**Background**

Makers of oil-filled, pad-mounted distribution transformers need a low-voltage bushing. It carries one lead from the coil, under oil, through the earthed tank wall to a cable connector in the terminal compartment. A leaking or loose bushing means a dead transformer and an oil spill.

**Goals**

- Carry 600 A continuously, losing at most 10 W when hot, and 15 kA for one second.
- 1.2 kV class: withstand 10 kV for one minute and a 30 kV impulse. From stud to earthed metal in air, keep 25 mm clearance and 30 mm creepage.
- Stay oil-tight at 2 bar after cycling from -40 to 135 °C. Service oil reaches 105 °C.
- Take 60 N m of connector torque without turning, and 500 N in any direction at either terminal without permanent set.
- In a type test, a force 90 mm outside the wall puts 200 N m on the bushing. The terminal may bend; the insulation must not break.
- Fit and change from outside the tank.

**Constraints**

- Flat wall with a 47.6 mm hole and three welded 3/8-16 studs, equally spaced on 85.7 mm. Weld collars are up to 12 mm across and 3 mm high. Nuts go on 25 mm washers at 4.5 to 6.8 N m.
- The connector and its jam nut need 45 mm of 5/8-11 UNC male thread.
- Coil lugs clamp on both sides of the inner terminal with one 3/8 in bolt, and reach 14 mm from its centre.
- Room outside the wall: 115 x 105 mm across. Reach into the tank: 90 mm.
- 50,000 a year, at a factory cost of at most 8 US dollars.
- We are an electrical fittings maker with plastic and rubber presses, epoxy casting, stamping, cold heading, machining, brazing and plating. Suppliers offer castings, extrusions, forgings and fasteners.

The designer's answer:

Heights are in mm from the outer tip of the stud. The tank wall's outer face lies at 96.2.

**1. What the brief loads**

Three things happen at once: current heats the copper, oil looks for a way along it, and the connector twists and bends it. The type test is the hardest case. 200 N m at 90 mm is 2.2 kN near the stud's tip; the program takes 2.3 kN at 89 mm. The working loads are 60 N m of torque and 500 N at either end.

**2. One piece of copper from connector to coil**

A stud brazed to a separate blade adds a joint under oil, and brazing heat softens hard copper. Turning the whole piece from 23 mm bar starts with about 640 g (415 mm² x 173 mm x 8.9 g/cm³). Forming it from 9/16 in rod takes about 240 g. Under an 8 dollar limit, that settles it: hard-drawn ETP copper, cold-formed.

- The rod is 14.3 mm, close to the pitch diameter of 5/8-11 UNC, so the thread rolls straight onto it. The thread is 49 mm long, with 47.4 mm behind the tip chamfer.
- The blade is coined to 6.5 mm thick and 23 mm wide. Its flat runs 16.1 mm from the hole's centre toward the neck, enough for the 14 mm lugs. The hole is 11.1 mm, countersunk on both faces so that no burr lifts a lug.
- Loss from tip to hole: 0.023 Ω mm²/m x 0.1565 m / 150 mm² = 24 µΩ, or 8.6 W at 600 A and 105 °C.
- The blade's root is the narrowest full section, about 100 mm². It lies in oil, clear of the plastic.
- 500 N at the stud's tip gives 24.5 N m at the last thread. On a 13 mm root (216 mm³) that is 114 MPa, against a yield near 300. Across the blade, 500 N x 16.1 mm gives about 75 MPa at the root.

**3. Insulation moulded round the copper**

Cast epoxy insulates well but cures slowly in its mould, which ties up many moulds at 50,000 a year. Injection moulding round the conductor also does away with fasteners between copper and insulator.

The resin is flame-retardant PA6 with 30% glass. A high-temperature nylon would keep more strength when hot and moist, but costs far more per kilo. The cost aim decides for PA6, and the type test has to confirm it.

**4. Stopping the copper from turning or pulling out**

- A straight knurl, drawn as plain rod, runs from 54 to 78. At 60 N m its shear is 60,000 / (π x 14.3 x 24 x 7.15) = 7.8 MPa.
- Four grooves, 2 mm wide and 13.3 mm at the root, take pull. Their flanks total 87 mm², so 500 N is 5.8 MPa.

**5. The leak path along the copper**

Nylon expands more than copper, so a bare moulded joint can open when hot. An O-ring would leave spaces for melt to flash into, and injection could shift it. Instead, an HNBR band is cured onto the rod before the body is moulded.

It is 21 mm long and 0.8 mm thick, with six beads standing 1 mm high. The nylon bonds to it and shrinks onto it. If the outer bond parts, oil pressure pushes the beads against the nylon behind them. Peroxide cure keeps sulphur off the copper.

**6. A flange that fits the room**

A round flange covering all three washers would be at least 85.7 + 25 = 110.7 mm across, too much for the 105 mm direction. Three ears with hollow waists between them measure 103 x 93 mm.

- Slots of 11.4 x 15.9 mm, long way radial, forgive stud position. On the wall side they widen to 13.6 x 18.1 mm, 4 mm deep, for the weld collars.
- A solid flange 22 mm deep would cool slowly and sink. It is hollowed from the air side to 3 mm walls and a 3.5 mm deck under the gasket.
- Twelve ribs carry torque and bending from hub to flange. The three that run to the bolt pads are 3 mm thick, the others 2.2 mm. An R7 blend eases the corner at their feet.
- Hollows in the ear tips open toward the tank, so they take nothing from the washers' seats.

**7. Sealing against the wall without trusting the spanner**

A gasket between plain faces would be squeezed by whatever torque the fitter used. Here the HNBR ring lies in a recess 4.8 mm deep, and the flange's stops meet the wall. From 6.4 mm free thickness that is 25% squeeze. The ring fills about 83% of the recess, so it has room to bulge.

The 44.5 mm pilot holds the ring during fitting and leaves about 1.6 mm a side in the tank hole. Shallow reliefs, 0.7 mm deep, lie between the stops.

**8. Distance from live to earth**

The hub ends at 50.8, and a ribbed cone leads from it to the flange. Creepage to a washer is 4.1 + 2.2 + 26.4 + 3.1 mm, about 35 mm after rounding. With the pilot against one side of its hole it is about 33 mm. The nearest nut corner is then about 28 mm from the thread. In the oil, nine sloping ribs support the nose.

**Making it at 50,000 a year**

| Piece | Process | What it asks of the shape |
|---|---|---|
| Conductor | Rod pointed, blade coined, thread, grooves and knurl rolled; hole and shoulders milled; tumbled | Contact faces stay as coined; one rod size feeds every rolled feature |
| Conductor seal | Pressed and cured on the primed rod | Parting along the rod; the nylon later takes up the parting lines |
| Body | Injection moulded round the conductor, warmed to 120 °C | Draft along the rod; plain rod at neck and behind the thread, where slides close; gates on the nose's lip |
| Tank gasket | Lathe-cut from extruded, cured tube | Plain rectangular section, no flash on sealing faces |

No finished parts are bought for the bushing. Studs, nuts, washers and lugs belong to the transformer.

**Order of assembly**

1. Finish, degrease and prime the conductor.
2. Cure the seal onto it, deflash it and prime it for nylon.
3. Warm the conductor and stand it in the mould, which sets the blade's height and angle. Close the slides and mould the body.
4. Trim the gates, check the thread for flash, and test for leaks and voltage.
5. Stretch the gasket over the nose onto the pilot.
6. At the transformer, pass the blade through the wall from outside, tighten three nuts, bolt on the leads, fill with oil and fit the connector.

**Check against the brief**

| Target | Verdict |
|---|---|
| 10 W at 600 A | Met: 8.6 W. How hot the copper runs in 105 °C oil isn't shown; a heat run has to give it |
| 15 kA for 1 s | To be tested. By sum, the buried rod rises 63 K (87 K at the groove roots) and the blade's root about 190 K |
| 10 kV, 30 kV impulse | To be tested |
| 25 mm clearance, 30 mm creepage | Met: about 28 and 33 mm, off-centre |
| Oil-tight at 2 bar after cycling | To be tested. The HNBR of both seals, good from -45 to 150 °C, spans the cycle with 5 K to spare when cold and 15 K when hot |
| 60 N m on the stud | Copper met: 241 MPa equivalent at the thread root; grip in the nylon to be tested. The wall must hold the flange by friction, 467 N per stud. Whether nuts at 4.5 N m give that has to be worked out; without it the flange turns until the studs meet their slots |
| 500 N at either terminal | Copper met: 114 and 75 MPa. The body, at no more than a quarter of the type test's moment, to be tested |
| 200 N m type test | To be tested. The stud sees 95 N m at its last thread against a plastic moment of about 110, so it bends but should not fold. The body's margin is open, see below |
| Fitted from outside | Partly met: the bushing passes in and out from outside, as all that enters the hole is within 44.5 mm, but the leads are bolted on inside the tank. Question to the buyer: can the coil leads have enough slack to be drawn out through the hole and bolted to the blade there? Whether lugs and bolt then pass back through 47.6 mm together has to be worked out |
| Wall studs, connector thread, lugs | Thread met: 47.4 mm for 45, if run-out keeps within 2.4 mm. Lugs met: 16.1 mm for 14. Weld collars met: 13.6 mm for 12. Washers missed: off-centre, one rides about 0.25 mm up its pad rib's R7 blend, which must end nearer the hub |
| 115 x 105 mm; 90 mm into the tank | Met: 103 x 93 mm; 77 mm |
| 8 dollars | Not costed. Formed rod, PA6, a cut gasket and no slot sleeves serve it; the gasket's HNBR, dearer than nitrile, works against it. Material, press time and scrap have to be summed before tooling |

**Trade-offs I accept, and what stays open**

- The body's worst stress in the type test is estimated at about 100 MPa, at the foot of a bolt-pad rib. Moist PA6 may leave no margin there. This is open: before tooling, the stress has to be set against the grade's moist strength. If that falls short, the resin changes first, then the ribs' thickness.
- The seal's two bonds can't be calculated. Only a leak test after cycling proves them.
- The slots have no metal sleeves. At 3.6 kN a nut presses the roughly 245 mm² under its washer at about 15 MPa, and the nylon will creep somewhat. Also open is the clamping force left after the heat cycles: if the sum shows too little for gasket and torque, sleeves must go in.
- The tank gasket is cut from the conductor seal's low-temperature HNBR, at a higher price per ring. Nitrile is cheap, and the ring is renewed whenever the bushing is changed, but it has to hold the oil until then. The test cycle comes close to nitrile's limit when cold, and its 135 °C goes past the usual limit of 100 to 120 °C.
- The nose is 5 to 7 mm thick, which lengthens the moulding cycle.

design.py (build123d, millimetres) builds the pieces and their assembly, and ends with product, the parts list, where each made piece names the folder of its shop programs. Its other words: joins: how the copies of a body hold; order: each copy with the way it comes from, and how far; stands: false if it is held, hung or bolted down; mounted: what a wall, door or bench holds; part_of: the larger machine; yearly: how many are made in a year; spec: the ratings, loads, sizes and flows of such a product; tools: tool points with their payload.

FILE: design.py
from math import radians, tan

from build123d import *


# Conductor: cold-formed from hard-drawn rod; all heights count from the tip of the stud
LENGTH = 173
ROD_D = 14.3  # 9/16 in, the rolling blank of the thread
STUD_D, STUD_PITCH = 25.4 * 5 / 8, 25.4 / 11  # 5/8-11 UNC-2A
THREAD_L, TIP_CHAMFER = 49, 1.6
KNURL_Z, KNURL_L = 54, 24  # straight knurl against spanner torque, drawn plain
RING_Z, RING_PITCH, RING_COUNT, GROOVE_W, GROOVE_D = 80, 3.5, 4, 2, 13.3  # grooves against pull-out
SPADE_T, SPADE_TURN = 6.5, -33
SPADE_WIDTHS = {137: ROD_D, 140: 15.7, 144: 19, 149: 21.8, 156: 23, 166: 21.6, LENGTH: 19.5}  # height: width
SPADE_ROOT, ROOT_SLOPE, ROOT_R = 139.8, 30, 1
CROWN_R, CORNER_R = 22, 3
HOLE_D, HOLE_CSK, HOLE_Z = 11.1, 13, 156.5  # one-hole lugs on a 3/8 in bolt

# Conductor seal: vulcanised onto the rod and primed outside, so that the body bonds to it and shrinks onto it
SEAL_Z, SEAL_L, SEAL_T = 96, 21, 0.8
BEADS, BEAD_PITCH, BEAD_R = 6, 3.2, 1  # the oil's pressure leans each against the nylon behind it

# Body
DRAFT, RIB_DRAFT = 1, 0.6
WALL, DECK, POCKET_R, FLOOR_R = 3, 3.5, 1.4, 0.8
HUB_D, HUB_Z, HUB_EDGE_R = 22.5, 50.8, 1.2
FLANGE_Z, PARTING_Z, TANK_Z = 74, 88, 96.2
AIR_EDGE_R, TANK_EDGE_R = 1, 0.4
EARS, EAR_AT, EAR_R = 3, 48, 10
SIDE_AT, SIDE_R, WAIST_R = 35, 45, 24
BOLT_CIRCLE, SLOT_L, SLOT_W = 85.7, 15.9, 11.4  # pad-mount bushing 5/8: three 3/8-16 tank studs
PAD_WALL = 3.5  # seats a 25 mm washer, under a lock washer and a nut at 4.5 to 6.8 N m
WELD_ROOM, WELD_DEPTH = 1.1, 4  # round each slot, for the weld collar of its stud
CORING_D, CORING_AT, CORING_APART = 3.5, 35.5, 17.5  # thins the roots of the ears
CRESCENT_AT, CRESCENT_R, CRESCENT_W, CRESCENT_ARC, CRESCENT_DEPTH = 46.5, 8, 1.8, 70, 17  # thins their tips
RELIEF_APART, RELIEF_W, RELIEF_DEPTH = 32, 11, 0.7  # between the stops that land on the tank
SEAT_D, SEAT_DEPTH = 65, 4.8
SEAT_Z = TANK_Z - SEAT_DEPTH
PILOT_D, PILOT_TOP = 44.5, 102  # pad-mount bushing 5/8: 47.6 tank hole
NOSE_D, NOSE_TOP, NOSE_EDGE_R = 28.3, 119.6, 1.5
LIP_D, LIP_TOP_D, LIP_H = 18.5, 17.2, 1.2  # it takes the gates, and its top is a little narrower
CONE_RIBS, CONE_RIB_T, CONE_Z, CONE_R = 12, 2.2, 53, 27.2
PAD_RIB_T, CONE_FOOT_R = 3, 7  # the ribs that run to the bolt pads, and the blend of all ribs into the flange
NOSE_RIBS, NOSE_RIB_T, RIB_ROOT_R, KNEE_Z, NOSE_RIB_TOP = 9, 2.8, 1, 107.5, 116.7

# Tank gasket
GASKET_D = 57.2
GASKET_BORE, GASKET_T = 43.2, 6.4  # free sizes: the pilot stretches it, the tank wall squeezes it into its seat

OUTWARD = (Align.MIN, Align.CENTER)


def lean(height, angle=RIB_DRAFT):
    return height * tan(radians(angle))


def spade_outline():
    """Half of the spade, from the neck to the crown."""
    with BuildSketch() as outline:
        with BuildLine():
            side = Spline([(width / 2, z) for z, width in SPADE_WIDTHS.items()])
            Polyline(side @ 1, (0, LENGTH), (0, min(SPADE_WIDTHS)), side @ 0)
        make_face()
        with Locations((0, LENGTH - CROWN_R)):
            Circle(CROWN_R, mode=Mode.INTERSECT)
        fillet(outline.vertices().sort_by(Axis.X)[-1], CORNER_R)
    return outline.sketch


def make_conductor():
    stud_r, rod_r, face, neck_top = STUD_D / 2, ROD_D / 2, SPADE_T / 2, min(SPADE_WIDTHS)
    with BuildPart() as conductor:
        with BuildSketch(Plane.XZ):
            Polygon((0, 0), (stud_r - TIP_CHAMFER, 0), (stud_r, TIP_CHAMFER), (stud_r, THREAD_L), (rod_r, THREAD_L),
                    (rod_r, neck_top), (0, neck_top), align=None)
            add(spade_outline())
            with Locations(*[(GROOVE_D / 2, RING_Z + i * RING_PITCH) for i in range(RING_COUNT)]):
                Rectangle(rod_r, GROOVE_W, align=OUTWARD, mode=Mode.SUBTRACT)
        revolve(axis=Axis.Z)
        with BuildSketch(Plane.YZ) as flats:
            Polygon((face, SPADE_ROOT), (face + ROD_D, SPADE_ROOT - lean(ROD_D, ROOT_SLOPE)),
                    (face + ROD_D, LENGTH), (face, LENGTH), align=None)
            fillet(flats.vertices().sort_by(Axis.Y)[1], ROOT_R)
            mirror(about=Plane.YZ)
        extrude(amount=ROD_D, both=True, mode=Mode.SUBTRACT)
        with Locations(*[Plane((0, side * face, HOLE_Z), z_dir=(0, side, 0)) for side in (-1, 1)]):
            CounterSinkHole(HOLE_D / 2, HOLE_CSK / 2, SPADE_T, 90)
    return conductor.part


def make_conductor_seal():
    """A thin band with round beads."""
    with BuildPart() as seal:
        with BuildSketch():
            Circle(ROD_D / 2 + SEAL_T)
        extrude(amount=SEAL_L)
        with BuildSketch(Plane.XZ):
            with Locations((ROD_D / 2 + SEAL_T, SEAL_L / 2)), GridLocations(0, BEAD_PITCH, 1, BEADS):
                Circle(BEAD_R)
        revolve(axis=Axis.Z)
        Hole(ROD_D / 2)
    return seal.part


def make_insert():
    """The conductor with its seal, as it stands in the body's mould."""
    with BuildPart() as insert:
        add(make_conductor(), rotation=(0, 0, SPADE_TURN))
        with Locations((0, 0, SEAL_Z)):
            add(make_conductor_seal())
    return insert.part


def flange_outline():
    """Round ears and bulging sides, blended by hollow waists."""
    side, ear = Vector(0, SIDE_R - SIDE_AT), Vector(0, EAR_AT).rotate(Axis.Z, -360 / EARS)
    centres = Triangle(a=EAR_R + WAIST_R, b=SIDE_R + WAIST_R, c=(ear - side).length, mode=Mode.PRIVATE)
    waist = side + (ear - side).normalized().rotate(Axis.Z, -centres.A) * centres.b
    side_end = side + (waist - side).normalized() * SIDE_R
    ear_start = ear + (waist - ear).normalized() * EAR_R
    with BuildLine() as third:
        RadiusArc(side_end, ear_start, WAIST_R)
        mirror(about=Plane.YZ)
        ThreePointArc((-side_end.X, side_end.Y), (0, -SIDE_AT), side_end)
        ThreePointArc(ear_start, ear.normalized() * (EAR_AT + EAR_R), ear_start.project_to_line(ear) * 2 - ear_start)
    with BuildSketch() as outline:
        make_face([edge.rotate(Axis.Z, i * 360 / EARS) for i in range(EARS) for edge in third.edges()])
    return outline.sketch


def make_flange_half(height, edge_r):
    """The flange on one side of the parting line, with its stud slots."""
    with BuildPart() as half:
        with BuildSketch():
            add(flange_outline())
        extrude(amount=height)
        draft(half.faces().filter_by(GeomType.CYLINDER), Plane.XY, DRAFT)
        fillet(half.edges().group_by(Axis.Z)[-1], edge_r)
        with BuildSketch():
            with PolarLocations(BOLT_CIRCLE / 2, EARS, 90):
                SlotOverall(SLOT_L, SLOT_W)
        extrude(amount=height, taper=-RIB_DRAFT, mode=Mode.SUBTRACT)
    return half.part


def make_pocket_tier(radius, floor):
    """A ring of hollows between hub, ribs, rim and bolt pads, open to the air side."""
    with BuildPart() as tier:
        with BuildSketch(Plane.XY.offset(CONE_Z)):
            add(flange_outline())
            offset(amount=-WALL)
            Circle(radius, mode=Mode.INTERSECT)
            with PolarLocations(BOLT_CIRCLE / 2, EARS, 90):
                SlotOverall(SLOT_L + 2 * PAD_WALL, SLOT_W + 2 * PAD_WALL, mode=Mode.SUBTRACT)
            with PolarLocations(0, CONE_RIBS):
                Rectangle(EAR_AT, CONE_RIB_T, align=OUTWARD, mode=Mode.SUBTRACT)
            with PolarLocations(0, EARS, 90):
                Rectangle(EAR_AT, PAD_RIB_T, align=OUTWARD, mode=Mode.SUBTRACT)
            Circle(HUB_D / 2, mode=Mode.SUBTRACT)
            offset(amount=-POCKET_R)
            offset(amount=POCKET_R)  # rounds the corners
        extrude(amount=floor - CONE_Z, taper=RIB_DRAFT)
        fillet(tier.edges().group_by(Axis.Z)[-1], FLOOR_R)
    return tier.part


def make_pockets():
    with BuildPart() as pockets:
        add(make_pocket_tier(EAR_AT, SEAT_Z - DECK))  # under the gasket seat
        add(make_pocket_tier(PILOT_D / 2 - WALL, PILOT_TOP - WALL))  # inside the pilot
    return pockets.part


def make_crescents():
    """Hollows in the tips of the ears, open to the tank side only, so that the washers have a whole seat."""
    with BuildLine() as path:
        CenterArc((0, 0), CRESCENT_R, -CRESCENT_ARC / 2, CRESCENT_ARC)
    with BuildPart() as crescents:
        with BuildSketch(Plane.XY.offset(TANK_Z - CRESCENT_DEPTH)):
            with PolarLocations(CRESCENT_AT, EARS, 90):
                SlotArc(path.edge(), CRESCENT_W)
        extrude(amount=CRESCENT_DEPTH, taper=-RIB_DRAFT)
    return crescents.part


def make_shank():
    """The pilot, the ribs and the nose that stand in the oil."""
    pilot_r, nose_r = PILOT_D / 2, NOSE_D / 2
    with BuildPart() as shank:
        with BuildSketch(Plane.XZ) as section:
            corner = (nose_r - lean(NOSE_TOP - NOSE_RIB_TOP, 2 * DRAFT), NOSE_TOP)
            Polygon((0, SEAT_Z), (pilot_r, SEAT_Z), (pilot_r - lean(KNEE_Z - SEAT_Z), KNEE_Z), (nose_r, NOSE_RIB_TOP),
                    corner, (LIP_D / 2, NOSE_TOP), (LIP_TOP_D / 2, NOSE_TOP + LIP_H), (0, NOSE_TOP + LIP_H), align=None)
            fillet(section.vertices().sort_by_distance(corner)[0], NOSE_EDGE_R)
        revolve(axis=Axis.Z)
        with BuildSketch(Plane.XY.offset(PILOT_TOP)) as gaps:
            Circle(SEAT_D / 2)
            Circle(nose_r + lean(NOSE_RIB_TOP - PILOT_TOP), mode=Mode.SUBTRACT)
            with PolarLocations(0, NOSE_RIBS):
                Rectangle(SEAT_D, NOSE_RIB_T, align=OUTWARD, mode=Mode.SUBTRACT)
            fillet(gaps.vertices(), RIB_ROOT_R)
        extrude(amount=NOSE_TOP - PILOT_TOP, taper=-RIB_DRAFT, mode=Mode.SUBTRACT)
    return shank.part


def make_shell():
    """The body's outer form, still without the room of the conductor."""
    hub_r = HUB_D / 2
    with BuildPart() as shell:
        with Locations((0, 0, PARTING_Z)):
            add(make_flange_half(TANK_Z - PARTING_Z, TANK_EDGE_R))
            add(make_flange_half(PARTING_Z - FLANGE_Z, AIR_EDGE_R), rotation=(0, 180, 0))
        with BuildSketch(Plane.XY.offset(SEAT_Z)):  # gasket seat
            Circle(SEAT_D / 2)
        extrude(amount=SEAT_DEPTH, taper=-DRAFT, mode=Mode.SUBTRACT)
        with BuildSketch(Plane.XY.offset(TANK_Z)):  # reliefs
            with PolarLocations(PILOT_D / 2, EARS, -90), GridLocations(0, RELIEF_APART, 1, 2):
                Rectangle(SIDE_AT, RELIEF_W, align=OUTWARD)
        extrude(amount=-RELIEF_DEPTH, mode=Mode.SUBTRACT)
        with BuildSketch(Plane.XY.offset(TANK_Z - WELD_DEPTH)):  # room for the weld collars
            with PolarLocations(BOLT_CIRCLE / 2, EARS, 90):
                SlotOverall(SLOT_L + 2 * WELD_ROOM, SLOT_W + 2 * WELD_ROOM)
        extrude(amount=WELD_DEPTH, taper=-DRAFT, mode=Mode.SUBTRACT)
        with BuildSketch(Plane.XY.offset(SEAT_Z)):  # coring from the tank side
            with PolarLocations(CORING_AT, EARS, 90), GridLocations(0, CORING_APART, 1, 2):
                Circle(CORING_D / 2)
        extrude(amount=SEAT_DEPTH, taper=-DRAFT, mode=Mode.SUBTRACT)
        add(make_crescents(), mode=Mode.SUBTRACT)
        with BuildSketch(Plane.XZ) as cone:  # hub and cone of the air side
            corner = (hub_r - lean(CONE_Z - HUB_Z, 2 * DRAFT), HUB_Z)
            Polygon((0, HUB_Z), corner, (hub_r, CONE_Z), (CONE_R, FLANGE_Z), (SEAT_D / 2, FLANGE_Z),
                    (SEAT_D / 2, PARTING_Z), (0, PARTING_Z), align=None)
            fillet(cone.vertices().sort_by_distance((CONE_R, FLANGE_Z))[0], CONE_FOOT_R)
            fillet(cone.vertices().sort_by_distance(corner)[0], HUB_EDGE_R)
        revolve(axis=Axis.Z)
        add(make_shank(), rotation=(0, 0, -90))
        add(make_pockets(), mode=Mode.SUBTRACT)
    return shell.part


def make_body():
    with BuildPart() as body:
        add(make_shell())
        add(make_insert(), mode=Mode.SUBTRACT)
    return body.part


def make_tank_gasket():
    with BuildPart() as gasket:
        with BuildSketch():
            Circle(GASKET_D / 2)
            Circle(GASKET_BORE / 2, mode=Mode.SUBTRACT)
        extrude(amount=GASKET_T)
    return gasket.part


if __name__ == "__main__":
    assembly = Compound(children=[
        Location((0, 0, 0), (0, 0, SPADE_TURN)) * make_conductor(),  # Conductor-1
        Location((0, 0, SEAL_Z)) * make_conductor_seal(),  # Conductor seal-1
        Location((0, 0, 0)) * make_body(),  # Body-1
        Location((0, 0, SEAT_Z)) * make_tank_gasket(),  # Tank gasket-1
    ])

product = {
    "name": "Low-voltage transformer bushing, 1.2 kV 600 A",
    "yearly": 50000,
    "pieces": {
        "Conductor": {"folder": "conductor", "material": "copper ETP", "finish": "copper",
                      "threads": [{"male": True, "d": STUD_D, "pitch": STUD_PITCH, "from": [0, 0, 0], "to": [0, 0, THREAD_L]}]},
        "Body": {"folder": "body", "material": "PA6-GF30 V0", "finish": "#26282c plastic"},
        # Gasket and seal: a peroxide-cured low-temperature compound, TR10 under -35 C, which seals from -45 to 150 C
        "Tank gasket": {"folder": "tank_gasket", "material": "rubber HNBR", "finish": "#3a688c rubber"},
        "Conductor seal": {"folder": "conductor_seal", "material": "rubber HNBR", "finish": "black rubber"},
    },
    "joins": [
        ["Body-1", "Conductor-1", "overmould"],
        ["Conductor seal-1", "Conductor-1", "overmould"],
        ["Body-1", "Conductor seal-1", "overmould"],
        ["Tank gasket-1", "Body-1", "press"],  # stretched onto the pilot by hand
    ],
    "order": [
        {"put": ["Conductor-1"]},
        # Seal and body are not slid on but moulded in place
        {"put": ["Conductor seal-1"], "from": [0, 0, -1], "travel": NOSE_TOP},
        {"put": ["Body-1"], "from": [0, 0, -1], "travel": NOSE_TOP + 2 * LIP_H},
        {"put": ["Tank gasket-1"], "from": [0, 0, 1], "travel": LENGTH - SEAT_Z + GASKET_T},
    ],
    "stands": False,
    "mounted": ["Body-1"],
    "part_of": "pad-mounted distribution transformer",
    "spec": {
        # The gasket meets the tank wall first; once it is squeezed, the wall lies on the stops at TANK_Z
        "mates": [["Tank gasket-1", "bushing 5/8", [0, 0, SEAT_Z + GASKET_T], [0, 0, 1]],
                  ["Body-1", "three 3/8 in tank studs on 85.7"],
                  ["Conductor-1", "5/8-11 UNC"], ["Conductor-1", "one-hole spade, 3/8 in bolt"]],
        "swap": {"pull": [0, 0, -1], "grip": "Body-1", "live": False, "tools": True},
        "volts": 1200, "amps": 600, "hz": 60, "ka": 15, "bil_kv": 30, "watts_lost": 9,
        "size": [103, 93, LENGTH], "grams": 375,
        "celsius": [-40, 135],  # the test cycle; the oil stays under 105 in service
        # A type test against breaking, which bends the stud; not a working load
        "loads": [{"on": "Conductor-1", "newtons": 2300, "way": [0, -1, 0], "at": [0, 0, TANK_Z - 89]}],
    },
}
